**To:** design team
**Subject:** Kick-off, campus delivery robot

Our delivery service carries parcels and samples between buildings on hospital and business campuses. We want our own small wheeled delivery robot for it. We will build 50 a year, and depot technicians will maintain them.

**Work**
- Payload 10 kg in a locked hold of at least 30 litres. A 260 x 180 mm box must pass its opening. The door opens by itself for the customer and, when locked, withstands a 200 N pull.
- 6 km/h, and six hours on a charge.
- At most 45 kg empty, so that two people can lift it; at most 950 mm long and 700 mm wide.
- It turns round on a 1.5 m square landing.

**Ground and weather**
- Ramps of 1 in 8, and wet lips of 15 mm at dropped kerbs.
- Campus kerbs are 100 mm high. Rolling off one fully laden, by mistake, must not break it.
- Outdoors all year: sun, rain and road spray, IPX4.

**Safety**
- A stop button must set the brakes without software.
- It stays put on a ramp when dead, yet one person can free it and push it.
- Something on it must show to drivers at 950 mm or higher.

**Must fit**
- Our standard lidar: 90 mm across, 70 mm high, beam centre 37 mm above its seat, one central 1/4-20 screw and two 4 mm pin holes 72 mm apart. It needs a clear view all round, from at least 700 mm above the ground. People will grab it, so its mount must take 200 N.
- Our depot chargers: 42 V, 3 A. The battery must also be swappable at the kerbside in five minutes.

**Money**
Aim for €12,000 a robot, lidar included, and no more than €30,000 of tooling for the whole product.

**Making it**
We have a general machine shop with sheet metal, welding, printing and electronics assembly. Regular suppliers cover castings, forgings, extrusions, plastics, rubber, springs, circuit boards and finishing.

**Design reasoning**

**What the ground asks of the wheels**

I size at the limits: 45 kg plus 10 kg is 540 N. A 1 in 8 ramp takes 67 N, and rolling at 3% takes 16 N. On 200 mm wheels that is 8.3 N m in all. At 6 km/h the wheels turn at 160 rpm.

Turning on the spot is harder. Six plain driven wheels over a 620 mm wheelbase and 540 mm track would need about 0.8 of all their grip just to scrub sideways. Four wheels would scrub less, but a short wheelbase pitches at every lip. Swivel castors at the back each need a clear circle of about 300 mm, which leaves no room for a battery between them.

So four driven wheels sit in pairs 240 mm apart, and two idle omni wheels follow at the tail. The driven wheels now need 120/270 = 0.44 of their grip. With 82 N on each omni wheel, they carry 94 N each. At a friction of 0.8 that is 3.3 N m a wheel. The robot turns about a point between the driven axles, and its far corner sweeps a 1.33 m circle.

**Motors in the wheels**

A geared motor in the chassis would need a chain down each arm and a sealed shaft through its pivot. As 3.3 N m is within reach of direct drive, each driven wheel holds a 36 V hub motor of 4 N m, 12 N m peak. A full 36 V pack also suits the 42 V chargers.

Each driven wheel also has a spring-applied 5 N m brake. The four hold 20 N m against the ramp's 6.7 N m. The axle is fixed and hollow, so the leads leave along its 8 mm bore. Drum and cover are turned from 6061, with the bearing seat and the fit between them cut in one chucking. The tyre is stretched on without glue and can be levered off when worn.

**Following the ground without more motors**

Each pair of driven wheels shares a free bogie arm, milled from 6061, on two 6004 bearings. It swings 25 degrees each way, about 51 mm at a wheel. Powered tilt would climb higher, but dropped kerbs don't need it and the cost aim argues against it. At peak torque both motors press the stop lever with 24 N m / 52 mm = 460 N; its rubber buffers are rated at 700 N. The motor leads pass through the pivot's 12 mm bore, so they twist and don't bend.

**Falling off a kerb**

The bogies step down one axle at a time, as their two wheels can differ in height by 101 mm. The omni wheels drop at once. A laden wheel carries 82 N and falls 100 mm, then rises up to 31 mm: 10.7 J. Each sits on a sprung swing arm. The coil spring takes about 4 J. The cellular bump stop takes up to 900 N x 18 mm / 2 = 8 J, if its force rises evenly.

At full travel the wheel sees 1.1 kN. The axle, of 7075 bar, has an 18 mm seat in the arm. It carries 190 MPa with the load midway between the two roller rows, and 210 MPa on the outer row.

That load acts 92 mm outside the chassis wall, which makes 101 N m. The 2.28 mm sheet can't hold this alone. A frame of 9.53 mm plate therefore straddles the battery just behind the swing pins, and ties the pan's walls and floor to the battery tray. Thicker sheet for the whole pan would add weight everywhere for a local load.

**A chassis and a body that part**

The chassis is a folded 5052 pan with the motor drivers, power board and battery low in it. A folded deck roofs them and carries the body. Six screws in the pan's walls, and three plug pairs behind the rear hatch, free the two. The battery slides out through that hatch, so no other cover comes off for a swap.

The hold is a rotation-moulded HDPE tub of about 35 litres. A welded box would have seams to leak and corners to clean. The tub hangs from two folded side frames by four bosses near its rim, and its floor rests on foam pads. Shrinkage at the floor then doesn't move the lid's seal.

**A lid that opens itself and locks**

The mouth is 290 x 204 mm. A 150 N screw actuator opens the lid by 80 degrees in about 3 s, and holds it with no power. A side door would let goods fall out and lie in the wheels' spray.

A servo turns a stainless claw over a pin on the lid. The claw has its own pivot pin and its throat is an arc about that pivot, so a pull on the lid doesn't turn it or load the servo's shaft. At 200 N the claw's pivot hole sees 200 / (5 x 3.04) = 13 MPa.

**Getting the lidar high enough**

The roof's top is at 657 mm. A lidar seated there would look out at 694 mm, just too low. A hollow arch lifts its seat to 790 mm and its beam to 827 mm, and hides the cable in one leg. An open arch would be a handle, so its liner closes it with a 2 mm wall in front and behind. These walls end 1.5 mm above the roof, to let rain out. A 200 N pull at the pad, 172 mm above the feet, puts about 390 N on each of two M4 inserts. At the lidar's top, 250 mm above the feet, it puts about 570 N on each.

A 3 mm stainless rod carries the marker to 1,147 mm. This is a hollow sintered tip, 30 mm across and 90 mm tall, wrapped in fluorescent reflective film. A gust of 25 m/s presses the tip with 1.2 N and the rod with 0.7 N, which makes 0.82 N m or 310 MPa at the rod's foot. Soft 304 yields at about 210 MPa, so the rod is hard-drawn.

**Covers for fifty a year**

Injection tools for nine large covers and windows would exceed the tooling limit many times. Covers and side windows are vacuum formed: ASA for sun, smoked polycarbonate over the lamps. This asks for shapes that leave their mould in one direction, with holes cut afterwards. Small brackets, seal ledges, aprons and the arch are laser-sintered PA12, which needs no tools and follows the curved skin. Sheet parts are laser cut and folded.

**Keeping water out**

Formed edges vary, so the seams don't rely on tight fits. A 14 x 6 mm sponge strip lies under them, squeezed by 2 mm and backed over its width. The lid's rear seam drips when open, so a gutter above the computer drains through two pipes to the ground.

**Power, stop and wiring**

Computing, lidar, cameras and radio take 38 W, and sonars and lamps about 8 W. Non-stop and fully laden, the lifted brakes add 12 W and the wheels 16 N x 1.67 m/s = 27 W: 85 W before losses, so I allow 100 W. Six hours need 600 Wh. A 36 V, 14 Ah pack would hold 504 Wh new and 403 Wh when worn to 80%, enough for four hours. With 3 Ah cells in place of 2 Ah ones, the same case of 70 cells holds 21 Ah: 756 Wh new and 605 Wh worn, at more cost.

One contact of the stop button drops the main switch. The other cuts the brakes' supply directly. A key position lifts the brakes for pushing. Four identical driver boards serve the motors.

**Building and servicing**

Hub motors and omni wheels are built on the bench. The pan receives pivots, swing arms, cross frame, aprons, wheels and boards, then the deck. Frames, tub, lid and lock follow, then covers, arch and side panels, and the battery and its hatch last. A drive wheel's screws are reached from the arm's inner side, with short keys in the 26 mm beside the pan. To change the lidar, the side panels, the tail cover and then the arch come off, as the closed liner hides the lidar's screw and its own. The arch's feet then need fresh sealant.

**Check against the brief**

- Hold and opening: met, 35 litres and 290 x 204 mm. The front 105 mm of the hold lies ahead of the mouth, so one reaches in for it. Payload 10 kg and 200 N on the lock: to be tested.
- Self-opening door: to be tested. Closing it on its seals needs an estimated 17 N m, and 20 N m is available.
- Speed: 6 km/h met on the level at the pack's nominal 36 V, as 160 rpm alone takes 1.7 N m/A x 16.8 rad/s = 29 V. Ten nearly empty cells give about 30 V, which leaves little for losses, so it may drop then, most of all on a ramp; to be tested. If it does, the motors need a winding with fewer turns.
- Six hours: to be tested. At 100 W a new pack lasts 756 Wh / 100 W = 7.5 h, and one worn to 80% just 6 h. That leaves nothing for frost, in which a lithium-ion pack gives less, or for the diode in the charge input, which keeps the pack just short of full; the measured draw settles at what wear a pack is replaced.
- Mass: not shown yet. The plan was 36 kg, but adding up the pieces gives nearer 41 kg. That estimate is only 9% inside 45, so a complete robot is to be weighed.
- Size: met, about 860 mm long and 604 mm wide.
- Turning: met, 1.33 m.
- Ramp: met, 2.1 N m a wheel against 4.
- Wet lips: to be tested. I estimate 20 mm, where the middle wheels spin. That is the price of idle rear wheels.
- Kerb fall: to be tested. Foam is soft at first, so the 12 J may fall short, and the driven wheels land on their tyres alone. The bump stop's real force curve must show that it and the spring take 10.7 J, and the landing load on the motor axles and bearings is still to be worked out.
- IPX4 and sun: to be tested.
- Lidar: height met, 827 mm. Clear view missed: the marker rod shades about 0.3 degrees, and the open lid hides most of the view ahead while the robot stands. A marker at 950 mm has to cross the beam; will the buyer accept both? The 200 N pull is to be tested; an empty robot will tip first, and so will a full one: 200 N x 0.79 m = 158 N m, against 540 N x 0.27 m = 146 N m. Pulled forward, it pitches on the free bogies' pivots sooner still: 200 N x 0.69 m = 138 N m, against the omni wheels' 164 N x 0.5 m = 82 N m. Wider wheels and ballast can't cure this: at the brief's 45 kg and 700 mm, with the wheels 48 mm farther out on each side and the beam at its least height, an empty robot has 441 N x 0.318 m = 140 N m against 200 N x 0.7 m = 140 N m. The brief asks the 200 N of the mount alone, but a falling robot can hurt someone. So the arch's opening is closed, and "Do not pull: robot tips over" is stencilled on both its faces. The lidar and the rim of its pad can still be gripped; the pull that tips the robot is to be measured from every side, and the buyer must judge the risk that is left.
- Seen by drivers: height met, 1,147 mm. At 20 m a 6 mm tip would span 1 minute of arc, about the least an eye resolves; the 30 x 90 mm tip spans 5 by 15. It starts 230 mm above the lidar's beam centre, so only beams that rise by more than 19 degrees meet it. Whether drivers notice it is to be tested from a car, by day and by night.
- Stop button: met, by wiring alone. The extra remote stop passes through the computer and doesn't count as a safety stop.
- Holding and pushing: holding met, 20 N m against 6.7. Pushing to be tested. A flat robot has no power to lift its brakes, so a 36 V, 3 Ah reserve pack is taped to the inside of the battery hatch. One person takes the hatch off, moves the battery's plug over to this pack, puts the hatch back so that it doesn't hang by the lead, and turns the key. Its 108 Wh lift the brakes for over two hours, even at their full 4 x 12 W. The depot's charger tops it up through the same plug.
- Chargers: met at 42 V and 3 A, but for that diode's drop. An empty pack takes at least 21 Ah / 3 A = 7 h. Five-minute battery swap: to be tested.
- Cost and tooling: not costed; the parts must be priced against €12,000 and the moulds against €30,000. Formed covers, sintered brackets, folded sheet, passive bogies and one driver board for all motors serve them.

The pull that tips the robot, the buyer's word on it and on the lidar's view, the mass, the kerb fall, the costs, the measured draw, the drivers' trial of the marker and the other tests named above still hold up the release.

design.py (build123d, millimetres) builds the pieces and their assembly, and ends with product, the parts list, where each made piece names the folder of its shop programs. Its other words: bodies: what moves as one, the first standing still; joins: how the copies of a body hold; joints: a tree, each at 0 in the pose drawn; stops: copies that meet at the end of a range; loops: pins that close a linkage; rolls: how it runs on the floor; springs: their two ends; order: each copy with the way it comes from, and how far; show: about six seconds of the product at work; along: threaded on before the wire is fixed; bends: pressed aside as the other moves; carries: the load of its use; yearly: how many are made in a year; spec: the ratings, loads, sizes and flows of such a product; drives: what moves each axis; tools: tool points with their payload; harnesses: wires and cables with their ends, holds and runs, cut to length. Part 1 of 5:

FILE: design.py
"""Six-wheeled delivery robot: four hub motors on two free bogies, two sprung omni wheels, a locked cargo tub and a lidar on an arch."""
import functools
import math
from bisect import bisect
from contextlib import contextmanager
from itertools import accumulate

from build123d import *


NEAR, FAR = -1, 1  # the nose points to -x; the whip stands on the near side
SIDES = {"near": NEAR, "far": FAR}
UP, DOWN, FORE, AFT = (0, 0, 1), (0, 0, -1), (-1, 0, 0), (1, 0, 0)
FROM_BASE = (Align.CENTER, Align.CENTER, Align.MIN)

# Holes and fits
M3_FREE, M4_FREE, M5_FREE, M6_FREE, M8_FREE = 3.4, 4.5, 5.5, 6.4, 9
CLINCH_HOLE, STANDOFF_HOLE, INSERT_HOLE, INSERT_DEEP, PILOT_HOLE = 5.4, 4.2, 5.6, 9, 2.3
PITCH = {3: 0.5, 4: 0.7, 5: 0.8, 6: 1, 8: 1.25}
LEAD_IN, BOND = 0.5, 0.1
GROOVE_15, GROOVE_20 = (14.3, 1.1), (19, 1.3)  # DIN 471 grooves: diameter, width
WHEEL_BEARING, PIVOT_BEARING = (15, 32, 9), (20, 42, 12)  # ISO 15 sizes 6002 and 6004, sealed on both sides
SEAT_R, PIVOT_SEAT = (WHEEL_BEARING[1] - 0.02) / 2, PIVOT_BEARING[1] - 0.02  # N7

# Running gear. Wheel and bogie pieces have z outward from the bogie arm's outer face.
WHEEL_R, ARM_FACE = 100, 228
PIVOT_X, BOGIE_REACH, BOGIE_SWING, OMNI_X = -160, 120, 25, 340
# With free bogies and idle omni wheels it climbs steps of 30 mm dry and 20 mm wet, so its routes cross at dropped kerbs.
TYRE_IN, TYRE_OUT, TYRE_LIP_R, RIM_R = 14, 70, 60, 75.5
CAP_ANGLE, DISC_ANGLE = 8, 90
TYRE_STRETCH, BEADS, BEAD_L, BEAD_Z, BEAD_GROOVE = 2, 8, 12, 46, (147, 8)  # the tyre is moulded 2.6% small, and its beads lie in a groove of the rim

# Hub motor
FLANGE_R, FLANGE_T, AXLE_PILOT, AXLE_BOLT_R, AXLE_BORE = 28, 6.5, 26, 19, 8  # the wheel's plug passes the pilot hole
INNER_BEARING_Z, OUTER_BEARING_Z, CARRIER_Z, WEB_TOP, CARRIER_TOP = 15, 55, 41, 45, 54
LEAD_SLOT_Z, LEAD_SLOT, KEY_Z, KEY, KEYWAY_DEEP, KEYWAY_TOP = 32.5, (12, 7), 47.5, (12, 5), 3, 9.8
CARRIER_BORE = 15.03  # slides on cold; the key takes the peak 12 N m at 114 MPa, and retaining compound in the play holds 35 N m more
BOSS_Z, BOSS_R, RECESS_R, RECESS_Z, SPLIT_Z, SPIGOT_TOP, SEAL_D = 7.5, 33, 59, 21, 24, 29.5, 30
DRUM_BORE_R, DRUM_ROOM_R, DRUM_FLOOR, DRUM_TOP, DRUM_BOSS_R, DRUM_FLATS = 68, 66, 62.5, 66.5, 21, 37
HUB_SCREW_R, HUB_SCREWS, HUB_SCREW_SINK, HUB_THREAD = 71.5, 6, 4, 8
O_RING_Z, O_RING_GROOVE = 25.5, (133.6, 2)
STATOR_BORE_R, STATOR_R, STATOR_Z, STACK, ROTOR_Z, ROTOR_W, AIR_GAP, SLOTS, POLES = 46, 62.5, 33, 16, 31, 20, 0.5, 18, 20
BRAKE_R, BRAKE_W, BRAKE_SCREW_R, BRAKE_LEAD, BRAKE_LEAD_HOLE = 41.5, 16, 32, (-16, 28), 7
POLE_RING_R, READER_ANGLE, READER_EARS = 32, 30, 10
BRAKE_SCREW_ANGLE, READER_H = 90, 14.5  # the encoder head rides 0.5 mm over its pole ring
AXLE_GROOVES = [INNER_BEARING_Z + WHEEL_BEARING[2], CARRIER_Z - GROOVE_15[1]]

# Caps and their three-spoke clamps
CAP_R, DISC_R, CAP_EDGE, CAP_APEX, CLAMP_Z, CAP_SCREW_R, CAP_SCREW_Z = 59, 83, 70, 74, 68, 52, 70.1
DISC_SCREW_R, DISC_SCREW_Z, CAP_THREAD = 55, 71.4, 6
CAP_SPOKES, DISC_SPOKES = (61, 9, 24, 10), (60, 7, 17, 36)  # reach, width, tip, blend

# Bogie arm and pivot
ARM_T, ARM_H, ARM_HUB_R, ARM_FLOOR, ARM_COVER_T, ARM_CAP_R = 22, 48, 30, 6, 2.5, 24
ARM_ROOM_R, ARM_CHANNEL, ARM_NECK, ARM_COVER_SCREWS = 24, 30, 16, [(48, 19.5), (48, -19.5), (86, 19.5), (86, -19.5)]
PIVOT_PILOT, PIVOT_PILOT_H, PIVOT_BOLT_R, PIVOT_FLANGE_T, PIVOT_NECK, PIVOT_BORE = 28, 2, 22, 5, 26, 12
PIVOT_END, PIVOT_FLATS, LEVER_Z, LEVER_T, LEVER_REACH, LEVER_HUB_R, LEVER_PLAY = -120, 17, -97, 19.05, 52, 16, 0.15
BLOCK_W, BLOCK_H, BLOCK_L, BLOCK_LIP, BLOCK_LIP_D = 76.2, 50.8, 44, 3, 36
BLOCK_SCREWS = [(x, y) for x in (-30, 30) for y in (-12, 12)]
BLOCK_TOP_SCREWS = [(x, z) for x in (-29, 29) for z in (-23, -36)]
BUFFER, STOP_BUFFER, BUFFER_THREAD, M5_THREAD, PIVOT_THREAD = (15, 12, 4), (30, 15, 8), 8.5, 12, 13  # diameter, height and thread; depths

# Omni wheel
ROLLERS, ROLLER_R, ROLLER_L, ROLLER_PIN, ROLLER_WINDOW = 16, 10, 21.5, (3, 30), 23
ROLLER_BUSH = (3.1, 4.5, 22.6)  # bore, outside, length
RIVET_D, RIVET_HEAD, RIVET_R = 3, (5.2, 1.8), 83
CHEEK_T, CORE_T, ROW_GAP, ROW_Z, PLATE_R = 1.52, 3.04, 15, 36, 96
ROW_T, PIN_R = 2 * CHEEK_T + CORE_T, WHEEL_R - ROLLER_R
OMNI_PILOT, OMNI_FLANGE_R, OMNI_BOLT_R, OMNI_IN, OMNI_OUT = 44, 34.5, 28.5, 27, 60

# Swing arm and spring
SWING_REACH, SWING_TAIL, SWING_H, SWING_T, SWING_FACE, SWING_BOSS_R, SWING_EYE_R = 90, 90, 25.4, 19.05, 173.6, 16, 15
SWING_BUMP, SWING_DROOP, DROOP_STOP, DROOP_BUFFER = 20, 6, 39.5, (15, 10, 4)  # the wheel rises 31 mm and drops 9
BUMP_STOP, BUMP_SQUASH, TAIL_H, HEEL_X, SWING_BLEND = (30, 40, 8), 18, 14, 44, 7  # spring and bump stop take 12 J before the heel lands; a laden fall off a 100 mm kerb brings 11
SLEEVE_SEAT, SLEEVE_D, SLEEVE_L, SLEEVE_NOSE = 20, 22.225, 60, 3
SWING_BORE, SWING_PIN, SWING_THREAD, SPRING_ARM, GUIDE_SPIGOT, GUIDE_FLANGE = 14, 12, 12, 72, 6, 2
AXLE_SEAT, AXLE_FILLET, AXLE_CHAMFER = 18, 1, 1  # 190 MPa under the 1.1 kN of that fall
SPRING_D, SPRING_WIRE, SPRING_COILS, SPRING_PRELOAD = 18, 2.5, 12, 9.6  # 7.6 N/mm: level when empty, 5 mm lower with the payload; the bump stop joins in at 10 mm
SWING_X, SWING_PIN_D, OMNI_AXLE_D = OMNI_X - SWING_REACH, 15.875, 22.225
COLLAR_R, COLLAR_OVAL, COLLAR_H, COLLAR_RISE, GAITER_WALL, GAITER_BAND = 32, 6, 7, 11, 1.2, (65.8, 66.8, 5)  # the axle stays over 3 mm clear at both ends of its travel
GAITER_FOLDS = [(31.8, 0), (31.8, 9), (25, 15), (29, 21), (21, 27), (24, 33), (17, 39), (19, 45), (10.5, 52), (10.5, 58)]  # inside radius, height; the small cuff stretches by 6%

# Chassis
PAN_T, SHEET_T, BEND_R = 2.28, 1.9, 2.5
FLOOR_Z, HALF, PAN_FRONT, PAN_BACK = 70, 180, -204, 304
PAN_TOP = [(PAN_FRONT, 216.4), (-180, 208.5), (-160, 204.3), (-140, 201.5), (-100, 198.6), (20, 197.8), (50, 195.8), (90, 193.8), (200, 194), (270, 190.8), (PAN_BACK, 190.2)]
FLOOR_TOP, PAN_INSIDE = FLOOR_Z + PAN_T, HALF - PAN_T
NOSE_APRON = [(FLOOR_Z, -214, 70), (112, -237, 72), (150, -245, 74), (261.5, -277, 82)]  # height, front, width of the corner
TAIL_X, TAIL_CORNER, CORNER_TOP, APRON_WALL = 432, 35, 256, 2.2
CORNER_EDGE = [(129, 225), (145, 235), (157, 239.5), (167, 235), (177, 226)]  # y, z: the corner's top is cut square here, so that it ends 1 mm thick
SKIRT_NOSE = (-267.5, 80)  # the nose apron's front and corner where it meets the side panels
STUB_ROOT, STUB_WAY, STUB_L = (-247, 0, 146), (-0.6, 0, -0.8), 60
TAB_INSET, TAB_Z, TAB_Y, TAB = 11, 148, 95, (16, 10)
HATCH_W, HATCH_LOW, HATCH_TOP, HATCH_T, HATCH_SCREW_Y, HATCH_SCREW_Z = 168, 73.5, 178, 1.9, 96, 125
HATCH_GASKET_T, HATCH_GASKET_W, HATCH_GAP = 3, 5, 2
RESERVE, RESERVE_AT = (100, 80, 42), (26, 1)  # the reserve pack's width, height and depth; its y and z from the middle of the hatch's screws
VENT_Z, VENTS, VENT_PITCH, VENT = 205, 13, 12, (22, 4)
DECK_Z, DECK_FRONT, DECK_BACK, LIP_H, LIP_SCREW = 184, -178, 345, 24, 15
DECK_SCREW_X, FOOT_SCREW_X, FOOT_SCREW_Y = (-150, 60, 270), (-150, 10, 170, 300), 137
DECK_TIE, TRAY_TIES, TRAY_TIE_Z, BODY_PLUG = (332, 104), (175, 232, 290), 108, (350, 93, 118)  # the body's three plug pairs lie behind the hatch
AERIAL_PLUG, AERIAL_TIES = (362, -87, 79), [(10, -135), (150, -128), (272, -120)]
BEAM_W, BEAM_HALF, BEAM_H, BEAM_T, BEAM_BEND = 98, 164, 42, 3.04, 4
TRAY_HALF, TRAY_H, TRAY_FRONT, TRAY_BACK = 81.5, 44, 131, 385
TRAY_SCREWS = [(x, y) for x in (145, 280) for y in (-45, 45)]
PORTAL_X, PORTAL_T, PORTAL_BAR, PORTAL_LEG, PORTAL_R, PORTAL_LEAD_IN = 265, 9.53, 9, 20, 6, 1.5  # the cross frame that straddles the battery behind the swing pins
PORTAL_KNEE, PORTAL_END, PORTAL_ELBOW, PORTAL_SLOPE = (100, 101), (127, 157), (140, 147), 50  # z outside and inside; z from and to; y, z; degrees
PORTAL_HALF = PAN_INSIDE - 0.25  # leaves room for the pan's bends and powder coat
PORTAL_WALL_Z, PORTAL_TRAY_Z, PORTAL_FOOT_Y = (135, 150), 94, TRAY_HALF + PORTAL_LEG / 2  # its screws
PACK, PACK_FRONT, PACK_RUNNER, PACK_LUG_X, PACK_BUFFERS = (225, 150, 92), 130, 5, 370, [(212, -45), (212, 45)]
PACK_STOPS = [(PACK_FRONT - BUFFER[0] / 2, y) for y in (-69, 69)]
DRAIN, PAN_DRAINS = 7, [(-190, -30), (-190, 30), (285, -130), (285, 130)]
TAIL_DRAINS = [(410, -130), (410, 130)]  # in the tail apron's floor, clear of the battery tray
PIPE_D, PIPE_WALL, PIPE_LOW, PIPE_HOLE, PIPE_SOCKET, PIPE_SPOTS = 10, 1, DECK_Z - 18, 14, 12, [(232, -114), (232, 114)]  # they end above the deck's lips
FUNNEL_R, FUNNEL_WALL, FUNNEL_NECK, FUNNEL_TOP = 12, 1.2, 150, 176

# Body frame
FRAME_Y, FRAME_INSET, RAIL_Z = 122, 7.5, 400
FRAME_OUT = FRAME_Y + SHEET_T
FRAME_WINDOWS = [
    [(-265, 305), (-215, 252), (-150, 236), (-150, 388), (-288, 388), (-288, 330)],
    [(-292, 412), (-150, 412), (-150, 524), (-225, 524), (-245, 545), (-272, 535), (-292, 490)],
    [(-124, 236), (204, 236), (204, 388), (-124, 388)],
    [(-124, 412), (204, 412), (204, 504), (-124, 556)],
    [(-72, 574), (204, 530), (204, 568), (148, 568), (148, 614), (-72, 614)],
    [(238, 222), (380, 226), (402, 320), (402, 388), (238, 388)],
    [(308, 412), (402, 412), (388, 474), (308, 486)],
    [(238, 526), (372, 506), (338, 576), (238, 580)],
]
BULKHEAD_X, BULKHEAD_LOW, BULKHEAD_TOP, BULKHEAD_SCREW_Z = 206, 196, 465, (225, 435)
LATCH_BEAM_Z, LATCH_BEAM_ENDS, LATCH_SCREWS = (526, 555), (-206, -128), [(-200, 540), (-145, 540)]
GUTTER_X, GUTTER_Z, GUTTER_FALL, GUTTER_WALL, GUTTER_SCREWS = (201, 286), (518, 534), 6, 1.6, [(211, 530), (229, 530)]
GUTTER_CORNER = 16  # cut off, to pass the frames' nuts
PIPE_L = GUTTER_Z[0] - PIPE_LOW
BRIDGE_Z, BRIDGE_ENDS, BRIDGE_SCREW_X = 610, (286, 350), (294, 342)
CROSS_SCREWS = {"Bulkhead": [(BULKHEAD_X + LIP_SCREW, z) for z in BULKHEAD_SCREW_Z], "Arch bridge": [(x, BRIDGE_Z - LIP_SCREW) for x in BRIDGE_SCREW_X]}
TUB_HALF, TUB_WALL, TUB_R, TUB_RIM = 117, 3, 7, 15
TUB_FRONT, TUB_NECK, TUB_BACK, TUB_FLOOR, TUB_STEP, TUB_TOP = -215, -122, 198, 198, 520, 612
TUB_SCREWS, TUB_BOSS_R, TUB_BOSS_SLOPE, TUB_SLOT = [(-92, 584), (165, 584)], 12, 30, 3  # it hangs 28 mm under its rim, and its front screws float along x
TUB_PAD, TUB_PAD_X = (30, 200, TUB_FLOOR - DECK_Z + 0.3), (-110, 90)  # soft pads take up the 6 mm by which its floor strays
TUB_FLUTES, FLUTE_R, FLUTE_DEEP, TUB_WASHER = (-60, 80), 30, 5, (4.3, 14, 2.5)

# Skin. Each row gives (x, z) on the spine (y = 0), at the rim of the band, on the shoulder and on the cheek.
BAND, CHEEK_Y, WALL, CREASE_R, SEAM, LID_GAP = 130, 230, 2.5, 14, 0.6, 2
SKIN_ROWS = [
    ((50, 190), (50, 196), (50, 200), (50, 206)),
    ((-100, 193), (-100, 199), (-100, 203), (-98, 211)),
    ((-195, 200), (-192, 208), (-186, 215), (-172, 232)),
    ((-280, 216), (-266, 228), (-243, 246), (-212, 272)),
    ((-346, 262), (-313, 272), (-277, 289), (-236, 308)),
    ((-368, 322), (-328, 325), (-288, 331), (-244, 340)),
    ((-384, 410), (-328, 410), (-288, 410), (-244, 410)),
    ((-389, 485), (-326, 490), (-286, 482), (-242, 474)),
    ((-369, 555), (-312, 539), (-274, 523), (-230, 506)),
    ((-326, 616), (-274, 590), (-243, 563), (-204, 532)),
    ((-222, 644), (-208, 629), (-192, 607), (-168, 562)),
    ((-130, 654), (-130, 644), (-125, 626), (-115, 580)),
    ((0, 657), (0, 648), (0, 631), (0, 586)),
    ((130, 654), (130, 646), (130, 629), (130, 584)),
    ((262, 647), (260, 639), (257, 622), (250, 577)),
    ((352, 631), (348, 621), (328, 600), (305, 558)),
    ((412, 572), (398, 566), (372, 550), (342, 526)),
    ((447, 473), (428, 470), (404, 466), (374, 458)),
    ((464, 360), (444, 360), (428, 360), (400, 360)),
    ((455, 268), (440, 270), (425, 275), (400, 284)),
    ((424, 206), (416, 212), (402, 220), (382, 234)),
    ((350, 186), (350, 192), (348, 197), (344, 204)),
    ((200, 188), (200, 194), (200, 198), (200, 204)),
]
SPINE, RIM, SHOULDER, CHEEK = range(4)
WIDEST, NOSE_TAPER, TAIL_TAPER, TUMBLE = (120, 226, 360), (68, 425), (34, 300), (16, 200)  # x, y, z; then fall over run
CHIN = Plane((-276, 0, 262), x_dir=(0, 1, 0), z_dir=(-0.38, 0, -0.92))
NOSE_FACET = Plane((-367, 0, 532), x_dir=(0, -1, 0), z_dir=(-3, 0, 1))
TAIL_FACET = Plane((446, 0, 430), x_dir=(0, 1, 0), z_dir=(0.99, 0, 0.145))
FACETS = {"nose": (CHIN, NOSE_FACET), "tail": (TAIL_FACET,)}
CHIN_Z, BROW_Z, LID_FRONT = 262, 602, -155
LID_BACK, ROOF_FRONT, ROOF_Z, TAIL_Z = 226, 230, 540, 232
COVER_SPANS = {  # x from, x to, z from, z to
    "nose": (-400, -240, CHIN_Z, BROW_Z),
    "brow": (-360, LID_FRONT - 2, BROW_Z + SEAM, 670),
    "lid": (LID_FRONT, LID_BACK, 620, 670),
    "roof": (ROOF_FRONT, 450, ROOF_Z + SEAM, 670),
    "tail": (385, 480, TAIL_Z, ROOF_Z),
}
LUG_SPOTS = {"nose": [("Steep lug", -338, 378), ("Sheer lug", -305, 570)], "brow": [("Slant lug", -236, 618), ("Flat lug", -196, 635)],
             "roof": [("Flat lug", 402, 566)], "tail": [("Flat lug", 421, 510), ("Flat lug", 444, 290)]}
LUG_SLOPES, LUG_W, LUG_L = {"Sheer lug": 0.82, "Steep lug": 0.67, "Slant lug": 0.4, "Flat lug": 0.23}, 14, 14
LUG_DROPS = {"Sheer lug": 30, "Steep lug": 28, "Slant lug": 22, "Flat lug": 20}
SEAL_W, SEAL_T, SEAL_BITE = 14, 6, 2  # soft sponge, drawn free: squeezed by a third it presses with 8 kPa
SEAL_TOP, SEAL_SEAT, SEAL_ROOT = WALL - SEAL_BITE, WALL - SEAL_BITE + SEAL_T, FRAME_Y + 0.2
LEDGE_T, LEDGE_ROOT, LEDGE_FOOT, LAP_LAND = 1.6, 9.5, 12.5, 10
LEDGES = {"front": (19, 46), "top": (46, 57), "back": (57, 77)}  # first and last of the rim's stations, four to a row of the skin
FACET_DIP = 0.2  # the slope at which the nose's lap and seal duck under the window's point
CROSS_SEAMS = {  # a point near the seam, in its plane, and the way to the cover that carries its lap
    "nose": ((-300, 0, BROW_Z + SEAM / 2), UP), "lid": ((LID_FRONT - 1, 0, 650), FORE),
    "hinge": (((LID_BACK + ROOF_FRONT) / 2, 0, 650), AFT), "tail": ((420, 0, ROOF_Z + SEAM / 2), UP),
}
NOSE_WINDOW, NOSE_TIP_R, WINDOW_T, WINDOW_LAP, GLAZING = (88, 140), 2.5, 2, 9, 0.2  # width, and length from point to point
PANE_T, PANE_PLAY, PANE_FLANGE, PANE_FLANGE_L = 5, 0.4, 5, 116  # the flange ends short of the brow's seal
EYE_AT, EYE_DIP, STEREO, STEREO_SCREW_Y, EYE_SCREWS = (-353, 528), 15, (90, 25, 25), 22.5, [(-304, 498), (-297, 522)]  # it sees the ground from 0.5 m ahead
EYE = Plane((EYE_AT[0], 0, EYE_AT[1]), x_dir=(0, -1, 0), z_dir=(-math.cos(math.radians(EYE_DIP)), 0, -math.sin(math.radians(EYE_DIP))))
GROUND_CAMERA = (0, -48)  # on the chin, it watches that last half metre for kerbs and steps
SIDE_WINDOW = [(-192, 552, 13), (-90, 579, 200), (120, 578, 900), (306, 556, 48), (349, 435, 18), (60, 504, 900)]  # x, z, corner radius
DASH, DASH_FIRST, DASH_PITCH, DASH_DEEP = (44, 4.4), -51, 52.5, 16
DASH_ROWS = [(556, -5), (550, -7), (543, -8), (535, -9), (526, -10), (517, -10), (507, -11)]  # z, slant
SONAR_Z, SIDE_SONAR_X, SONAR_HOLE = 329, (-240, 30, 317), 19
NOSE_SONAR_Z, NOSE_SONAR_Y = 343, (-107, -37, 37, 107)  # evenly spaced round the nose
TAIL_SONAR_Y, SONAR_FINGER = (-76, 0, 76), (3, 1.1, 0.55)  # a finger's width, thickness and barb
SIDE_CAMERA, CAMERA_HOLE = (30, 458), 12
PANEL_SCREWS = {"front": [(-290, 294), (-245, 585)], "low": [(-64, 222), (189, 222)], "back": [(410, 281), (280, 604)]}
PANEL_HOLE, PANEL_BOSS_D, PANEL_BOSS_FOOT, PANEL_BOSS_FLOOR, CARRIER_BAR_Y = 9, 18, (19, 13), 3, 140
SPLASH_WEB, SPLASH_T = [(-335, 304), (-280, 304), (-258, 264), (-246, 210), (-335, 210)], 2.5  # closes the panel beside the chin against the nose wheel's spray
STOP_SPOT, KEY_SPOT, CHARGE_SPOT, SPEAKER_SPOT, TAIL_CAMERA, PANEL_22 = (0, 18), (-46, -14), (46, -14), (0, -42), (0, 60), 22.5
SPEAKER_HOLE, SPEAKER_HOLE_R = 5, 10

# Whip, a marker that shows the robot to drivers
WHIP_AT, WHIP_LEAN, WHIP_D, WHIP_L, STUB_R, STUB_Y = (-262, 516), 2, 3, 520, 16, 214
HEAD_R, HEAD_W, TRIM_R, TRIM_W, STEM_D = 22, 18, (14.5, 17.5), 2, 12
WHIP_HOLE, STUB_FOOT, STUB_SCREWS, FERRULE_RELIEF, FERRULE_THREAD = 24, CARRIER_BAR_Y + 3.5, [(-7.5, 0), (7.5, 0)], (4.6, 2), 21
FERRULE_D, FERRULE_H, FERRULE_STUD, FERRULE_SEAT, SOCKET_DEEP, TIP_D, TIP_L, TIP_WALL = 8, 24, 18, 21, 12, 30, 90, 1.2

# Arch and lidar. Outlines are (y, z) of one half.
ARCH_OUTER = [(125, 615), (124, 650), (106, 720), (77, 764), (36, 784)]
ARCH_INNER = [(103, 615), (102.5, 650), (90, 720), (66, 757), (36, 770)]
ARCH_FRONT, ARCH_BACK, ARCH_ROUND, ARCH_WALL, LINER_T = [(292, 0), (290, 60), (281, 135)], 356, 10, 2.5, 2
ARCH_TOP, LIDAR_PAD, LIDAR_X, LIDAR_R, LIDAR_BANDS = 790, (50, 66), 315, 45, (18, 38, 14)  # the pad is an oval, given by its half axes
ARCH_LEGS, ARCH_LINER_SCREWS = [(x, y) for x in (296, 340) for y in (-111, 111)], [(301, 0), (346, 0)]
ARCH_LEG_D, LIDAR_CABLE_AT, LIDAR_CABLE_HOLE, LIDAR_OUTLET_Y, LIDAR_PIN_X = 11, (316, 108), 10, 28, 36
ARCH_BED = 1.5
AERIAL, AERIAL_SPOT, AERIAL_STUD = (54, 15), (316, -50), (12, 14)  # diameter and height of its dome and its stud

# Lid, hinge and lock
HINGE, LID_OPEN, NECK_R, NECK_W, NECK_Y, ELBOW_ANGLE, CRANK_R = (252, 626), 80, 47, 12, 80, 270, 37.5  # the actuator runs out at 80.6 degrees, 8 mm short of the arch
ROD_D, FOOT_ROD, YOKE_REACH, EYE_W, STROKE, SPARE_STROKE = 12.7, (362, 497), 18, 8, 50, 1.5
NECK_T, FORK_GAP, TUBE_D, LID_PIN, CLEVIS_L, CLIP_GROOVE = 14, EYE_W + 0.8, 19, (5, 24), 40, (4, 0.75)  # DIN 6799 groove
FORK_W = FORK_GAP + 2 * NECK_T
HINGE_TUBE, HINGE_BUSH, HINGE_FLANGE = (17, 21), (12.8, 15.875, 11.1), (22.2, 1.6)  # bore and outside; bore, seat and length; diameter and thickness
HINGE_HALF, HINGE_PLAY, ROD_GROOVE = NECK_Y + NECK_T / 2, 0.75, (10, 1.25)  # end play on each side; DIN 6799 groove
ROD_GROOVES = [HINGE_HALF + HINGE_FLANGE[1] + HINGE_PLAY, -HINGE_HALF - HINGE_FLANGE[1] - HINGE_PLAY - ROD_GROOVE[1]]
GASKET_T, GASKET_W, LINER_Z, LID_LINER_T, BOW_X, BOW_W, LINER_SCREW_Y = 10, 8, TUB_TOP + 7.3, 3, (-84, 162), 14, 70
STRIKER, CLAW_PIVOT, CLAW_T, CLAW_OPEN, CLAW_TIP, HORN_SCREW_R = (-138, 606), (-142, 574), 3.04, 60, (20, 34.2), 7
SERVO_Y, SERVO_HOLES = 19.5, [(x, y) for x in (-34.85, 14.65) for y in (-5, 5)]
CLAW_PIN_Z = SERVO_Y - CLAW_T / 2 + 0.3
CRANK = (HINGE[0] + CRANK_R * math.cos(math.radians(ELBOW_ANGLE)), HINGE[1] + CRANK_R * math.sin(math.radians(ELBOW_ANGLE)))
ACTUATOR_L = math.dist(CRANK, FOOT_ROD) - YOKE_REACH

# Boards and electronic units
BOARD_T, BOARD_EDGE, STANDOFF_L = 1.6, 5, 10
DRIVER_BOARD, POWER_BOARD, BODY_BOARD, LAMP_BOARD = (96, 74), (110, 170), (96, 140), (384, 20)
DRIVER_SPOTS, POWER_SPOT = [(-62, y) for y in (-123, -41, 41, 123)], (58, 0)
BODY_BOARD_SPOT, COMPUTER_SPOT, RADIO_SPOT = (58, 330), (-55, 285), (-55, 420)  # y, z on the bulkhead
COMPUTER, RADIO, UNIT_EAR = (105, 105, 58), (80, 44, 24), 7
LAMP_SPOT, LAMP_SLANT, LAMP_POSTS, LAMP_POST_L = (106, 533), -9, (-185, -26, 185), 60
COMPUTER_PORTS = {"power": (38, -6), "lidar": (36, 36), "radio": (8, 38), "tail": (-26, 38), "far": (8, -24), "near": (-26, -24), "far eye": (8, 8), "near eye": (-26, 8)}
RADIO_PORTS = {"usb": (8, -10), "stop": (-27, -10), "cell": (-18, 11), "wifi": (4, 11), "gnss": (26, 11)}
PANEL_UNITS = {"Stop button": (30, 11, 38), "Key switch": (29, 8, 30), "Charge socket": (29, 10, 22)}  # collar, height, depth
PANEL_SEAL_T = 0.8  # a 1 mm rubber washer, squeezed
SENSOR_DEEP, SPEAKER_DEEP, STUB_DEEP, STEM_L = 18, 14, 18, 20
RAIL_TIES, TAIL_TIE, BATTERY_TIES, ARM_TIE, WHEEL_PLUG = (185, 70, -70, -195), 348, [(155, -100), (215, -100), (258, -109)], 50, 84
DRIVER_SOCKETS, LAMP_SOCKET = {"J1": (38, 14), "J2": (-40.5, 17), "J3": (-42, -12)}, (166.5, -5.5)
POWER_SOCKETS = {"J1": (36, -68), "J2": (-46, -52), "J3": (-46, -18), "J4": (-46, 18), "J5": (-46, 52), "J6": (46, -34), "J7": (46, 40)}
BODY_SOCKETS = {"J1": ("feed", (20, -56)), "J2": ("computer", (-26, -52)), "J3": ("sonar", (-38, 20)), "J4": ("sonar", (38, -8)), "J5": ("sonar", (38, -24)), "J6": ("sonar", (20, 60)),
                "J7": ("lamp", (-38, 36)), "J8": ("lamp", (38, 22)), "J9": ("servo", (38, 42)), "J10": ("actuator", (-18, 60)), "J11": ("speaker", (4, 60))}
PINS = {
    "battery": ["GND", "PACK"], "drive": ["VMOT", "GND", "VLIFT", "CANH", "CANL", "PUSH"],
    "controls": ["CHARGE", "GND", "KEY", "GND", "VKEY", "PUSH", "VSTOP", "STOP", "VFEED", "VLIFT"],
    "feed": ["+12V_PC", "+12V", "STOP", "CANH", "GND", "GND", "RUN", "CANL"], "computer": ["+12V_PC", "GND", "CANH", "CANL"],
    "phases": ["U", "V", "W"], "hall": ["+5V", "GND", "HALL_A", "HALL_B", "HALL_C"], "encoder": ["+5V", "GND", "ENC_A", "ENC_B"], "brake": ["VBRAKE", "BRAKE"],
    "sonar": ["VSONAR", "GND", "LIN"], "lamp": ["VLAMP", "LAMP"], "servo": ["GND", "VSERVO", "LOCK"], "speaker": ["SPEAKER_A", "SPEAKER_B"],
    "actuator": ["LID_A", "LID_B", "+3V3", "LID_ANGLE", "GND"],
}

# Half sections of the turned pieces: radius, z and, where the edge is broken, its chamfer.
AXLE_SECTION = [(AXLE_BORE / 2, -5, 1.5), (AXLE_PILOT / 2 - 0.02, -5, LEAD_IN), (AXLE_PILOT / 2 - 0.02, 0), (FLANGE_R, 0, LEAD_IN), (FLANGE_R, FLANGE_T, LEAD_IN),
                (10, FLANGE_T), (10, INNER_BEARING_Z, LEAD_IN), (7.5, INNER_BEARING_Z), (7.5, 64, 1), (0, 64), (0, 41), (AXLE_BORE / 2, 38.6)]
HUB_COVER_SECTION = [(SEAL_D / 2, BOSS_Z, LEAD_IN), (BOSS_R, BOSS_Z, 1.5), (BOSS_R, TYRE_IN), (RIM_R - 0.1, TYRE_IN, LEAD_IN), (RIM_R - 0.1, SPLIT_Z),
                     (DRUM_BORE_R - 0.03, SPLIT_Z), (DRUM_BORE_R - 0.03, SPIGOT_TOP, LEAD_IN), (64, SPIGOT_TOP), (64, SPLIT_Z), (SEAT_R, SPLIT_Z, LEAD_IN),
                     (SEAT_R, INNER_BEARING_Z), (SEAL_D / 2, INNER_BEARING_Z)]
DRUM_SECTION = [(DRUM_BORE_R, SPLIT_Z, 0.8), (RIM_R, SPLIT_Z), (RIM_R, DRUM_TOP, 1), (0, DRUM_TOP), (0, 64.7), (13, 64.7), (13, 64), (SEAT_R, 64),
                (SEAT_R, OUTER_BEARING_Z, LEAD_IN), (DRUM_ROOM_R, OUTER_BEARING_Z), (DRUM_ROOM_R, ROTOR_Z + ROTOR_W), (DRUM_BORE_R, ROTOR_Z + ROTOR_W)]
CARRIER_SECTION = [(43, STATOR_Z - 2, 0.8), (47.5, STATOR_Z - 2, LEAD_IN), (47.5, STATOR_Z), (STATOR_BORE_R - 0.03, STATOR_Z), (STATOR_BORE_R - 0.03, WEB_TOP, LEAD_IN),
                   (14, WEB_TOP), (14, CARRIER_TOP, LEAD_IN), (CARRIER_BORE / 2, CARRIER_TOP, LEAD_IN), (CARRIER_BORE / 2, CARRIER_Z, 0.3), (43, CARRIER_Z)]
WALL_Z = PAN_INSIDE - ARM_FACE
PIVOT_SECTION = [(PIVOT_BORE / 2, PIVOT_END, 1), (10, PIVOT_END, 0.8), (10, WALL_Z), (PIVOT_NECK / 2, WALL_Z, LEAD_IN), (PIVOT_NECK / 2, -ARM_T - PIVOT_FLANGE_T),
                 (FLANGE_R, -ARM_T - PIVOT_FLANGE_T, LEAD_IN), (FLANGE_R, -ARM_T, LEAD_IN), (PIVOT_PILOT / 2 - 0.03, -ARM_T),
                 (PIVOT_PILOT / 2 - 0.03, PIVOT_PILOT_H - ARM_T - 0.2, LEAD_IN), (PIVOT_BORE / 2, PIVOT_PILOT_H - ARM_T - 0.2, 4)]
PIVOT_GROOVES = [WALL_Z - BLOCK_L + BLOCK_LIP - GROOVE_20[1], LEVER_Z - LEVER_T - GROOVE_20[1]]
PIVOT_SPACER_L = BLOCK_L - BLOCK_LIP - 2 * PIVOT_BEARING[2]
PIVOT_SPACER_SECTION = [(18.5, 0), (20.9, 0, 0.3), (20.9, PIVOT_SPACER_L, 0.3), (18.5, PIVOT_SPACER_L)]
OMNI_HUB_SECTION = [(SEAT_R, OMNI_IN, LEAD_IN), (OMNI_PILOT / 2 - 0.1, OMNI_IN, 1), (OMNI_PILOT / 2 - 0.1, ROW_Z), (OMNI_FLANGE_R, ROW_Z, LEAD_IN), (OMNI_FLANGE_R, ROW_Z + ROW_GAP, LEAD_IN),
                    (OMNI_PILOT / 2 - 0.1, ROW_Z + ROW_GAP), (OMNI_PILOT / 2 - 0.1, OMNI_OUT, 1), (SEAT_R, OMNI_OUT, LEAD_IN), (SEAT_R, OMNI_OUT - 9), (14, OMNI_OUT - 9), (14, OMNI_IN + 9), (SEAT_R, OMNI_IN + 9)]
SWING_Z = SWING_FACE - ARM_FACE
OMNI_AXLE_END = SWING_Z - SWING_T + 0.5
OMNI_AXLE_SECTION = [(0, OMNI_AXLE_END), (AXLE_SEAT / 2 - 0.02, OMNI_AXLE_END, LEAD_IN), (AXLE_SEAT / 2 - 0.02, SWING_Z), (OMNI_AXLE_D / 2, SWING_Z, 0.1), (OMNI_AXLE_D / 2, OMNI_IN, 1.3),
                     (7.5, OMNI_IN), (7.5, OMNI_OUT + 3.5, 0.8), (0, OMNI_OUT + 3.5)]
SLEEVE_SECTION = [(SWING_BORE / 2, -SLEEVE_L, 0.3), (SLEEVE_D / 2, -SLEEVE_L, 0.3), (SLEEVE_D / 2, -SLEEVE_NOSE - SWING_T), (SLEEVE_SEAT / 2 + 0.025, -SLEEVE_NOSE - SWING_T),
                  (SLEEVE_SEAT / 2 + 0.025, 0, LEAD_IN), (SWING_BORE / 2, 0, 0.3)]
ROLLER_BUSH_SECTION = [(r / 2, z * ROLLER_BUSH[2] / 2) for r, z in zip(ROLLER_BUSH[:2] + ROLLER_BUSH[1::-1], (-1, -1, 1, 1))]
SWING_PIN_L, SWING_JOURNAL = PAN_INSIDE - TRAY_HALF, PAN_INSIDE - SWING_FACE - SLEEVE_NOSE + SLEEVE_L + 1.1
SWING_PIN_SECTION = [(0, -SWING_PIN_L), (SWING_PIN_D / 2, -SWING_PIN_L, LEAD_IN), (SWING_PIN_D / 2, -SWING_JOURNAL), (SWING_PIN / 2 - 0.025, -SWING_JOURNAL), (SWING_PIN / 2 - 0.025, 0, LEAD_IN), (0, 0)]
GUIDE_SECTION = [(0, -4), (GUIDE_SPIGOT / 2 - BOND, -4, LEAD_IN), (GUIDE_SPIGOT / 2 - BOND, 0), (SPRING_D / 2, 0, 1.2), (SPRING_D / 2, GUIDE_FLANGE), (6.2, GUIDE_FLANGE), (6.2, 7), (4, 15, 1), (0, 15)]
SPRING_L = DECK_Z - SHEET_T - WHEEL_R - SWING_H / 2 - 2 * GUIDE_FLANGE
ROD_SECTION = [(0, -FRAME_Y), (ROD_D / 2, -FRAME_Y, 0.3), (ROD_D / 2, FRAME_Y, 0.3), (0, FRAME_Y)]
WHIP_HEAD_SECTION = [(0, -STEM_L), (STEM_D / 2, -STEM_L, 1), (STEM_D / 2, 0), (HEAD_R, 0, 1), (HEAD_R, HEAD_W, 2), (TRIM_R[0] - 0.05, HEAD_W),
                     (TRIM_R[0] - 0.05, HEAD_W + TRIM_W, LEAD_IN), (0, HEAD_W + TRIM_W)]
TRIM_SECTION = [(TRIM_R[0], 0), (TRIM_R[1], 0), (TRIM_R[1], TRIM_W, LEAD_IN), (TRIM_R[0], TRIM_W)]
FERRULE_SECTION = [(0, -FERRULE_STUD), (3, -FERRULE_STUD, 0.7), (3, 0), (FERRULE_D / 2, 0), (FERRULE_D / 2, 14), (2.8, FERRULE_H), (WHIP_D / 2 + 0.05, FERRULE_H),
                   (WHIP_D / 2 + 0.05, FERRULE_H - SOCKET_DEEP), (0, FERRULE_H - SOCKET_DEEP - 0.9)]
TIP_SECTION = [(WHIP_D / 2 + 0.05, 0), (3.2, 0), (3.2, TIP_L - TIP_WALL), (TIP_D / 2 - TIP_WALL, TIP_L - TIP_WALL), (TIP_D / 2 - TIP_WALL, 0), (TIP_D / 2, 0), (TIP_D / 2, TIP_L, LEAD_IN), (0, TIP_L), (0, SOCKET_DEEP + 0.9), (WHIP_D / 2 + 0.05, SOCKET_DEEP)]


# ---------------------------------------------------------------- shared features
def chamfered(section):
    """The corners of a half section, with its chamfers cut."""
    points = []
    for before, corner, after in zip(section[-1:] + section, section, section[1:] + section[:1]):
        here = Vector(*corner[:2])
        cut = [here + (Vector(*p[:2]) - here).normalized() * corner[2] for p in (before, after)] if len(corner) > 2 else [here]
        points += [(p.X, p.Y) for p in cut]
    return points


def half_section(section):
    with BuildSketch(Plane.XZ) as sketch:
        Polygon(*chamfered(section), align=None)
    return sketch.sketch


def rounded_polygon(corners, radius=0):
    """A polygon whose corners have a radius each, or all the same one."""
    with BuildSketch() as sketch:
        area = sum(a[0] * b[1] - a[1] * b[0] for a, b in zip(corners, corners[1:] + corners[:1]))
        Polygon(*[c[:2] for c in (corners if area > 0 else corners[::-1])], align=None)
        for corner in corners:
            fillet(sketch.vertices().sort_by_distance((*corner[:2], 0))[0], corner[2] if len(corner) > 2 else radius)
    return sketch.sketch


def read_off(key, keys, values):
    """The value between two rows of a table."""
    k = bisect(keys, key)
    return values[k - 1] + (values[k] - values[k - 1]) * ((key - keys[k - 1]) / (keys[k] - keys[k - 1]))


def on_circle(radius, count, start=0):
    return [(radius * math.cos(a), radius * math.sin(a)) for a in (math.radians(start + 360 * k / count) for k in range(count))]


def screws_of(board, centre=(0, 0)):
    """In a board's corners, and halfway along the power board's sides."""
    rows = (-1, 0, 1) if board == POWER_BOARD else (-1, 1)
    return [(centre[0] + i * (board[0] / 2 - BOARD_EDGE), centre[1] + j * (board[1] / 2 - BOARD_EDGE)) for i in (-1, 1) for j in rows]


def ears_of(unit, centre=(0, 0)):
    return [(centre[0], centre[1] + j * (unit[1] / 2 + UNIT_EAR)) for j in (-1, 1)]


def pins(d, start, end, spots=((0, 0),), plane=Plane.XY, mode=Mode.ADD):
    """Round bosses square to a plane, from one height over it to another."""
    with BuildSketch(plane.offset(min(start, end))) as sketch:
        with Locations(*spots):
            Circle(d / 2)
    extrude(sketch.sketch, abs(end - start), mode=mode)


def holes(d, start, end, spots=((0, 0),), plane=Plane.XY):
    pins(d, start, end, spots, plane, Mode.SUBTRACT)


def tapped(d, face, deep, spots=((0, 0),), plane=Plane.XY):
    """Blind threads from a face, with the tap drill going four pitches further."""
    holes(d, face, face + deep, spots, plane)
    holes(d - PITCH[d], face, face + deep + math.copysign(4 * PITCH[d], deep), spots, plane)


def block(x, y, z, mode=Mode.ADD):
    """A box between two values on each axis."""
    with Locations((sum(x) / 2, sum(y) / 2, sum(z) / 2)):
        Box(abs(x[1] - x[0]), abs(y[1] - y[0]), abs(z[1] - z[0]), mode=mode)


def grooves(size, starts, deep=1.5):
    d, width = size
    for z in starts:
        revolve(half_section([(d / 2, z), (d / 2 + deep, z), (d / 2 + deep, z + width), (d / 2, z + width)]), Axis.Z, mode=Mode.SUBTRACT)


def turned(section):
    with BuildPart() as part:
        revolve(half_section(section), Axis.Z)
    return part.part


def ring(bore, outside, length):
    return turned([(bore / 2, 0), (outside / 2, 0), (outside / 2, length), (bore / 2, length)])


def channel(half, height, start, t=SHEET_T, bend=BEND_R):
    """The section of a folded channel that lies on z = 0 with its lips up."""
    with BuildSketch(Plane.YZ.offset(start)) as sketch:
        with Locations((0, height)):
            RectangleRounded(2 * half, 2 * height, bend + t)
            RectangleRounded(2 * (half - t), 2 * (height - t), bend, mode=Mode.SUBTRACT)
            Rectangle(3 * half, 2 * height, align=(Align.CENTER, Align.MIN), mode=Mode.SUBTRACT)
    return sketch.sketch


# ---------------------------------------------------------------- skin
SKIN_RUN = [0, *accumulate(math.dist(a[RIM], b[RIM]) for a, b in zip(SKIN_ROWS, SKIN_ROWS[1:] + SKIN_ROWS[:1]))]


@functools.cache
def outline(column, steps=2):
    """Points round one column of the skin's rows, their inward normals, and how far round each lies."""
    curve = Edge.make_spline([Vector(row[column][0], 0, row[column][1]) for row in SKIN_ROWS], periodic=True, parameters=SKIN_RUN).geom_adaptor()
    run = [a + (b - a) * k / steps for a, b in zip(SKIN_RUN, SKIN_RUN[1:]) for k in range(steps)]
    return [Vector(curve.Value(t)) for t in run], [Vector(curve.DN(t, 1)).normalized().cross(Vector(0, -1, 0)) for t in run], run + SKIN_RUN[-1:]


@functools.cache
def hull(columns, y0, y1, depth=0, past=0):
    """A loft across the robot through three columns, depth under the skin."""
    lines, wires = [outline(column) for column in columns], []
    for s in (-past, 0.25, 0.5, 0.75, 1 + past):
        shares, rates, points = (2 * (s - 0.5) * (s - 1), 4 * s * (1 - s), 2 * s * (s - 0.5)), (4 * s - 3, 4 - 8 * s, 4 * s - 1), []
        for k in range(len(lines[0][0])):
            point, normal, rate = (sum((line[i][k] * w for line, w in zip(lines, weights)), Vector()) for i, weights in ((0, shares), (1, shares), (0, rates)))
            inward = normal.normalized()
            points.append(point + inward * depth * math.hypot(1, rate.dot(inward) / (y1 - y0)) + Vector(0, y0 + (y1 - y0) * s, 0))
        wires.append(Wire(Edge.make_spline(points, periodic=True, parameters=lines[0][2])))
    return Solid.make_loft(wires)


def flank(x, z):
    """Half the body's width over the side panels."""
    fall, run = NOSE_TAPER if x < WIDEST[0] else TAIL_TAPER
    return WIDEST[1] - fall * (abs(x - WIDEST[0]) / run) ** 3 - TUMBLE[0] * ((z - WIDEST[2]) / TUMBLE[1]) ** 2


def flank_seat(x, z, side):
    normal = (flank(x - 0.5, z) - flank(x + 0.5, z), side, flank(x, z - 0.5) - flank(x, z + 0.5))
    return Plane((x, side * flank(x, z), z), x_dir=Vector(UP).cross(Vector(normal)), z_dir=normal)


def band_seat(x, y, z):
    """The plane that touches the middle band at y, nearest to x and z."""
    spine, rim, share = outline(SPINE, 40)[0], outline(RIM, 40)[0], (y / BAND) ** 2
    line = [a + (b - a) * share for a, b in zip(spine, rim)]
    k = min(range(1, len(line) - 1), key=lambda i: math.hypot(line[i].X - x, line[i].Z - z))
    across = (rim[k] - spine[k]) * (2 * y / BAND**2) + Vector(0, 1, 0)
    return Plane(line[k] + Vector(0, y, 0), x_dir=across, z_dir=(line[k + 1] - line[k - 1]).cross(across))


@functools.cache
def crown(depth=0):
    """All that lies inside the near panel's crowned face."""
    wires = []
    for x in range(-360, 481, 60):
        sunk = depth * math.hypot(1, flank(x + 0.5, WIDEST[2]) - flank(x - 0.5, WIDEST[2]))
        low, middle, top = (Vector(x, sunk - flank(x, z), z) for z in (170, 420, 670))
        wires.append(Wire([Edge.make_spline([low, middle, top], parameters=[0, 1, 2]), *Wire.make_polygon([top, (x, -60, top.Z), (x, -60, low.Z), low], close=False).edges()]))
    return Solid.make_loft(wires)


@functools.cache
def cheek(depth=0, past=0):
    """The near side panel as a solid, with its soft crease."""
    solid = (hull((RIM, SHOULDER, CHEEK), -BAND, -CHEEK_Y, depth, past) & crown(depth)).solid()
    crease = [e for e in solid.edges() if e.length > 200 and (e @ 0.5).Y < -BAND - 5]
    return solid.fillet(CREASE_R - depth, crease)


@functools.cache
def band(name, depth=0, past=0):
    """The solid under one cover of the middle band; past carries it on beyond the cover's edges."""
    x0, x1, z0, z1 = COVER_SPANS[name]
    half = BAND - (LID_GAP if name == "lid" else SEAM) + past
    span = Solid.make_box(x1 - x0 + 2 * past, 2 * half, z1 - z0 + 2 * past, Plane((x0 - past, -half, z0 - past)))
    solid = (hull((RIM, SPINE, RIM), -BAND, BAND, depth, past / (2 * BAND)) & span).solid()
    for facet in FACETS.get(name, ()):
        solid = solid.split(facet.offset(-depth), Keep.BOTTOM)
    if name == "nose" and not depth:
        solid = solid.fillet(WALL - 0.5, solid.faces().filter_by(CHIN).edges().sort_by(SortBy.LENGTH)[-1:])
    return solid


def cover_shell(name):
    add(band(name))
    add(band(name, WALL, 2), mode=Mode.SUBTRACT)


NOSE_SONARS = [band_seat(-360, y, NOSE_SONAR_Z) for y in NOSE_SONAR_Y]
TAIL_SONARS = [band_seat(455, y, SONAR_Z - 30) for y in TAIL_SONAR_Y]
DASHES = [(DASH_FIRST + k * DASH_PITCH, z, slant) for k, (z, slant) in enumerate(DASH_ROWS)]
SPEAKER_HOLES = [SPEAKER_SPOT] + [(SPEAKER_SPOT[0] + u, SPEAKER_SPOT[1] + v) for u, v in on_circle(SPEAKER_HOLE_R, 6)]


def window_opening():
    return rounded_polygon(SIDE_WINDOW)


def window_blank():
    with BuildSketch() as sketch:
        add(window_opening())
        offset(amount=WINDOW_LAP)
        for x, z, slant in DASHES:
            with Locations((x, z)):
                SlotOverall(DASH[0] + 0.8, DASH[1] + 2 * BOND, rotation=slant, mode=Mode.SUBTRACT)
    return sketch.sketch


@functools.cache
def side_panel():
    with BuildPart() as panel:
        add(cheek())
        add(cheek(WALL, 0.02), mode=Mode.SUBTRACT)
        with BuildSketch(Plane.XZ.offset(BAND + 10)):
            add(window_opening())
            with Locations(*[spot for pair in PANEL_SCREWS.values() for spot in pair]):
                Circle(PANEL_HOLE / 2)
        extrude(amount=CHEEK_Y - BAND, mode=Mode.SUBTRACT)
        with Locations(*[flank_seat(x, SONAR_Z, NEAR) for x in SIDE_SONAR_X]):
            Cylinder(SONAR_HOLE / 2, 4 * WALL, mode=Mode.SUBTRACT)
        with Locations(flank_seat(*SIDE_CAMERA, NEAR)):
            Cylinder(CAMERA_HOLE / 2, 4 * WALL, mode=Mode.SUBTRACT)
    return panel.part

def mirrored(part, plane=Plane.XZ):
    with BuildPart() as twin:
        mirror(part, about=plane)
    return twin.part


def make_near_panel():
    with BuildPart() as panel:
        add(side_panel())
        holes(WHIP_HOLE, BAND + 10, CHEEK_Y, [WHIP_AT], Plane.XZ)
    return panel.part


def make_far_panel():
    return mirrored(side_panel())


@functools.cache
def make_near_window():
    with BuildPart() as window:
        extrude(Plane.XZ.offset(BAND) * window_blank(), CHEEK_Y - BAND)
        add(crown(WALL + GLAZING), mode=Mode.INTERSECT)
        add(crown(WALL + GLAZING + WINDOW_T), mode=Mode.SUBTRACT)
    return window.part


def make_far_window():
    return mirrored(make_near_window())


def make_light_guide():
    with BuildPart() as guide:
        with BuildSketch():
            SlotOverall(*DASH)
        extrude(amount=-DASH_DEEP)
        chamfer(guide.edges().group_by(Axis.Z)[-1], 0.4)
        block((-15, 15), (-4, 4), (-6, -4.2))  # stops it behind the window
    return guide.part


def carrier_place(name):
    """A carrier lies along x from its first boss, with z to the near side."""
    (x0, z0), (x1, z1) = PANEL_SCREWS[name]
    return Plane((x0, 0, z0), x_dir=(x1 - x0, 0, z1 - z0), z_dir=(0, -1, 0))


@functools.cache
def panel_carrier(name, whip=False):
    """Two sunk screw bosses on a bar, bonded behind a side panel"""
    place, length = carrier_place(name), math.dist(*PANEL_SCREWS[name])
    bosses, whip_spot = [(0, 0), (length, 0)], tuple(place.to_local_coords(Vector(WHIP_AT[0], 0, WHIP_AT[1])))[:2]
    with BuildPart() as carrier:
        pins(PANEL_BOSS_D, CARRIER_BAR_Y, CHEEK_Y, bosses)
        block((0, length), (-5, 5), (CARRIER_BAR_Y, CARRIER_BAR_Y + 7))
        if name == "front":
            with BuildSketch(Plane.XY.offset(BAND)):
                Polygon(*[tuple(place.to_local_coords(Vector(x, 0, z)))[:2] for x, z in SPLASH_WEB[::-1]], align=None)
            extrude(amount=SPLASH_T)
        if whip:
            pins(2 * STUB_R, CARRIER_BAR_Y, CHEEK_Y, [whip_spot])
            holes(WHIP_HOLE, STUB_FOOT, CHEEK_Y, [whip_spot])
            holes(M3_FREE, BAND, CARRIER_BAR_Y + 5, [tuple(place.to_local_coords(Vector(WHIP_AT[0] + u, 0, WHIP_AT[1] + v)))[:2] for u, v in STUB_SCREWS])
        add(cheek(WALL + BOND, 0.02).moved(place.location.inverse()), mode=Mode.INTERSECT)
        shift = (PANEL_BOSS_FOOT[0] - PANEL_BOSS_FOOT[1]) / 2  # the feet reach along the bar, clear of the ledges
        with BuildSketch(Plane.XY.offset(FRAME_OUT)):
            with Locations((shift, 0), (length - shift, 0)):
                SlotOverall(*PANEL_BOSS_FOOT)
        extrude(amount=CARRIER_BAR_Y - FRAME_OUT)
        holes(PANEL_HOLE - 0.4, FRAME_OUT + PANEL_BOSS_FLOOR, CHEEK_Y, bosses)
        holes(M4_FREE, FRAME_Y, BAND, bosses)
    return carrier.part


def make_near_front_carrier():
    return panel_carrier("front", whip=True)


def make_near_low_carrier():
    return panel_carrier("low")


def make_near_back_carrier():
    return panel_carrier("back")


def make_far_front_carrier():
    return mirrored(panel_carrier("front"), Plane.XY)


def make_far_low_carrier():
    return mirrored(panel_carrier("low"), Plane.XY)


def make_far_back_carrier():
    return mirrored(panel_carrier("back"), Plane.XY)


def nose_opening(grown=0):
    """Two arcs that meet in a point at each end."""
    width, length = NOSE_WINDOW
    radius = (width**2 + length**2) / (4 * width)
    with BuildSketch() as sketch:
        for side, mode in ((NEAR, Mode.ADD), (FAR, Mode.INTERSECT)):
            with Locations(Pos(side * (radius - width / 2), 0) * Rot(Z=90 - 90 * side)):
                Circle(radius + grown, mode=mode)
        fillet(sketch.vertices(), NOSE_TIP_R + grown)
    return sketch.sketch


def make_nose_cover():
    with BuildPart() as cover:
        cover_shell("nose")
        with Locations(*NOSE_SONARS):
            Cylinder(SONAR_HOLE / 2, 4 * WALL, mode=Mode.SUBTRACT)
        holes(CAMERA_HOLE, -2 * WALL, 1, [GROUND_CAMERA], CHIN)
        extrude(NOSE_FACET * nose_opening(), 2 * WALL, both=True, mode=Mode.SUBTRACT)
    return cover.part


def pane_flange():
    with BuildSketch() as sketch:
        add(nose_opening(PANE_FLANGE))
        Rectangle(2 * NOSE_WINDOW[0], PANE_FLANGE_L, mode=Mode.INTERSECT)
    return sketch.sketch


def make_nose_window():
    """Its face lies flush in the nose cover's facet, and its flange is bonded behind the cover."""
    with BuildPart() as window:
        extrude(nose_opening(-PANE_PLAY), WALL + GLAZING, DOWN)
        extrude(Pos(Z=-PANE_T) * pane_flange(), PANE_T - WALL - GLAZING, UP)
    return window.part


def make_camera_beam():
    """Holds the stereo camera on the side frames, clear of the nose cover"""
    low, top = EYE_SCREWS
    with BuildPart() as beam:
        with BuildSketch(Plane.XZ):
            SlotCenterPoint([(a + b) / 2 for a, b in zip(low, top)], top, 13)
        extrude(amount=FRAME_Y, both=True)
        with BuildSketch(Plane.XZ):
            Polygon((low[0] - 3, low[1] - 2), (low[0] + 12, low[1] - 2), (top[0] + 12, top[1] + 2), (top[0] - 3, top[1] + 2), align=None)
        extrude(amount=FRAME_Y - INSERT_DEEP - 3, both=True, mode=Mode.SUBTRACT)
        for back, upper in ((4, STEREO[1] / 2), (21, -STEREO[1] / 2)):
            with BuildSketch(EYE.offset(-STEREO[2])):
                with Locations((0, upper)):
                    Rectangle(2 * STEREO_SCREW_Y + 12, upper + 28, align=(Align.CENTER, Align.MAX))
            extrude(amount=-back)
        holes(M3_FREE, -STEREO[2] - 4, -STEREO[2], [(k * STEREO_SCREW_Y, 0) for k in (-1, 1)], EYE)
        for side in (NEAR, FAR):
            holes(INSERT_HOLE, side * FRAME_Y, side * (FRAME_Y - INSERT_DEEP), EYE_SCREWS, Plane.XZ)
    return beam.part


@functools.cache
def seam_station(k):
    """At one station of the near rim: a point by its y and its depth, and the line across the seam at a depth under the skin."""
    spine, rim, shoulder, far_edge = (outline(column, 4)[0][k] for column in (SPINE, RIM, SHOULDER, CHEEK))
    inward = outline(RIM, 4)[1][k]
    cover, panel = 2 * (rim - spine).dot(inward) / BAND, (shoulder * 4 - rim * 3 - far_edge).dot(inward) / (CHEEK_Y - BAND)

    def point(y, depth):
        return rim + inward * depth + Vector(0, -y, 0)

    def across(under):
        return [point(y, slope * (y - BAND) + under * math.hypot(1, slope)) for y, slope in ((SEAL_ROOT, cover), (BAND, (cover + panel) / 2), (SEAL_ROOT + SEAL_W, panel))]

    return point, across


@functools.cache
def make_near_seam_seal():
    """Sponge strip on the side frame's ledges, under the panel's rim, the covers and the lid"""
    lines = [seam_station(k)[1] for k in range(LEDGES["front"][0], LEDGES["back"][1] + 1)]
    with BuildPart() as seal:
        add(Solid.make_loft([Wire.make_polygon(across(SEAL_TOP) + across(SEAL_SEAT)[::-1]) for across in lines]))
    return seal.part


def make_far_seam_seal():
    return mirrored(make_near_seam_seal())


@functools.cache
def ledge(name):
    """Hooked over the side frame's edge and bonded to its face, it backs the seam seal over its whole width"""
    (first, last), cap, foot = LEDGES[name], FRAME_INSET - 2 * BOND, FRAME_OUT + LEDGE_T
    hook = [(foot, LEDGE_ROOT), (foot, LEDGE_FOOT), (FRAME_OUT, LEDGE_FOOT), (FRAME_OUT, cap), (SEAL_ROOT, cap)]
    with BuildPart() as part:
        add(Solid.make_loft([Wire.make_polygon(across(SEAL_SEAT) + across(SEAL_SEAT + LEDGE_T)[-1:] + [point(*corner) for corner in hook])
                             for point, across in map(seam_station, range(first, last + 1))]))
        holes(8.5, FRAME_Y, CHEEK_Y, [HINGE], Plane.XZ)
    return part.part


def make_near_front_ledge():
    return ledge("front")


def make_far_front_ledge():
    return mirrored(ledge("front"))


def make_near_top_ledge():
    return ledge("top")


def make_far_top_ledge():
    return mirrored(ledge("top"))


def make_near_back_ledge():
    return ledge("back")


def make_far_back_ledge():
    return mirrored(ledge("back"))
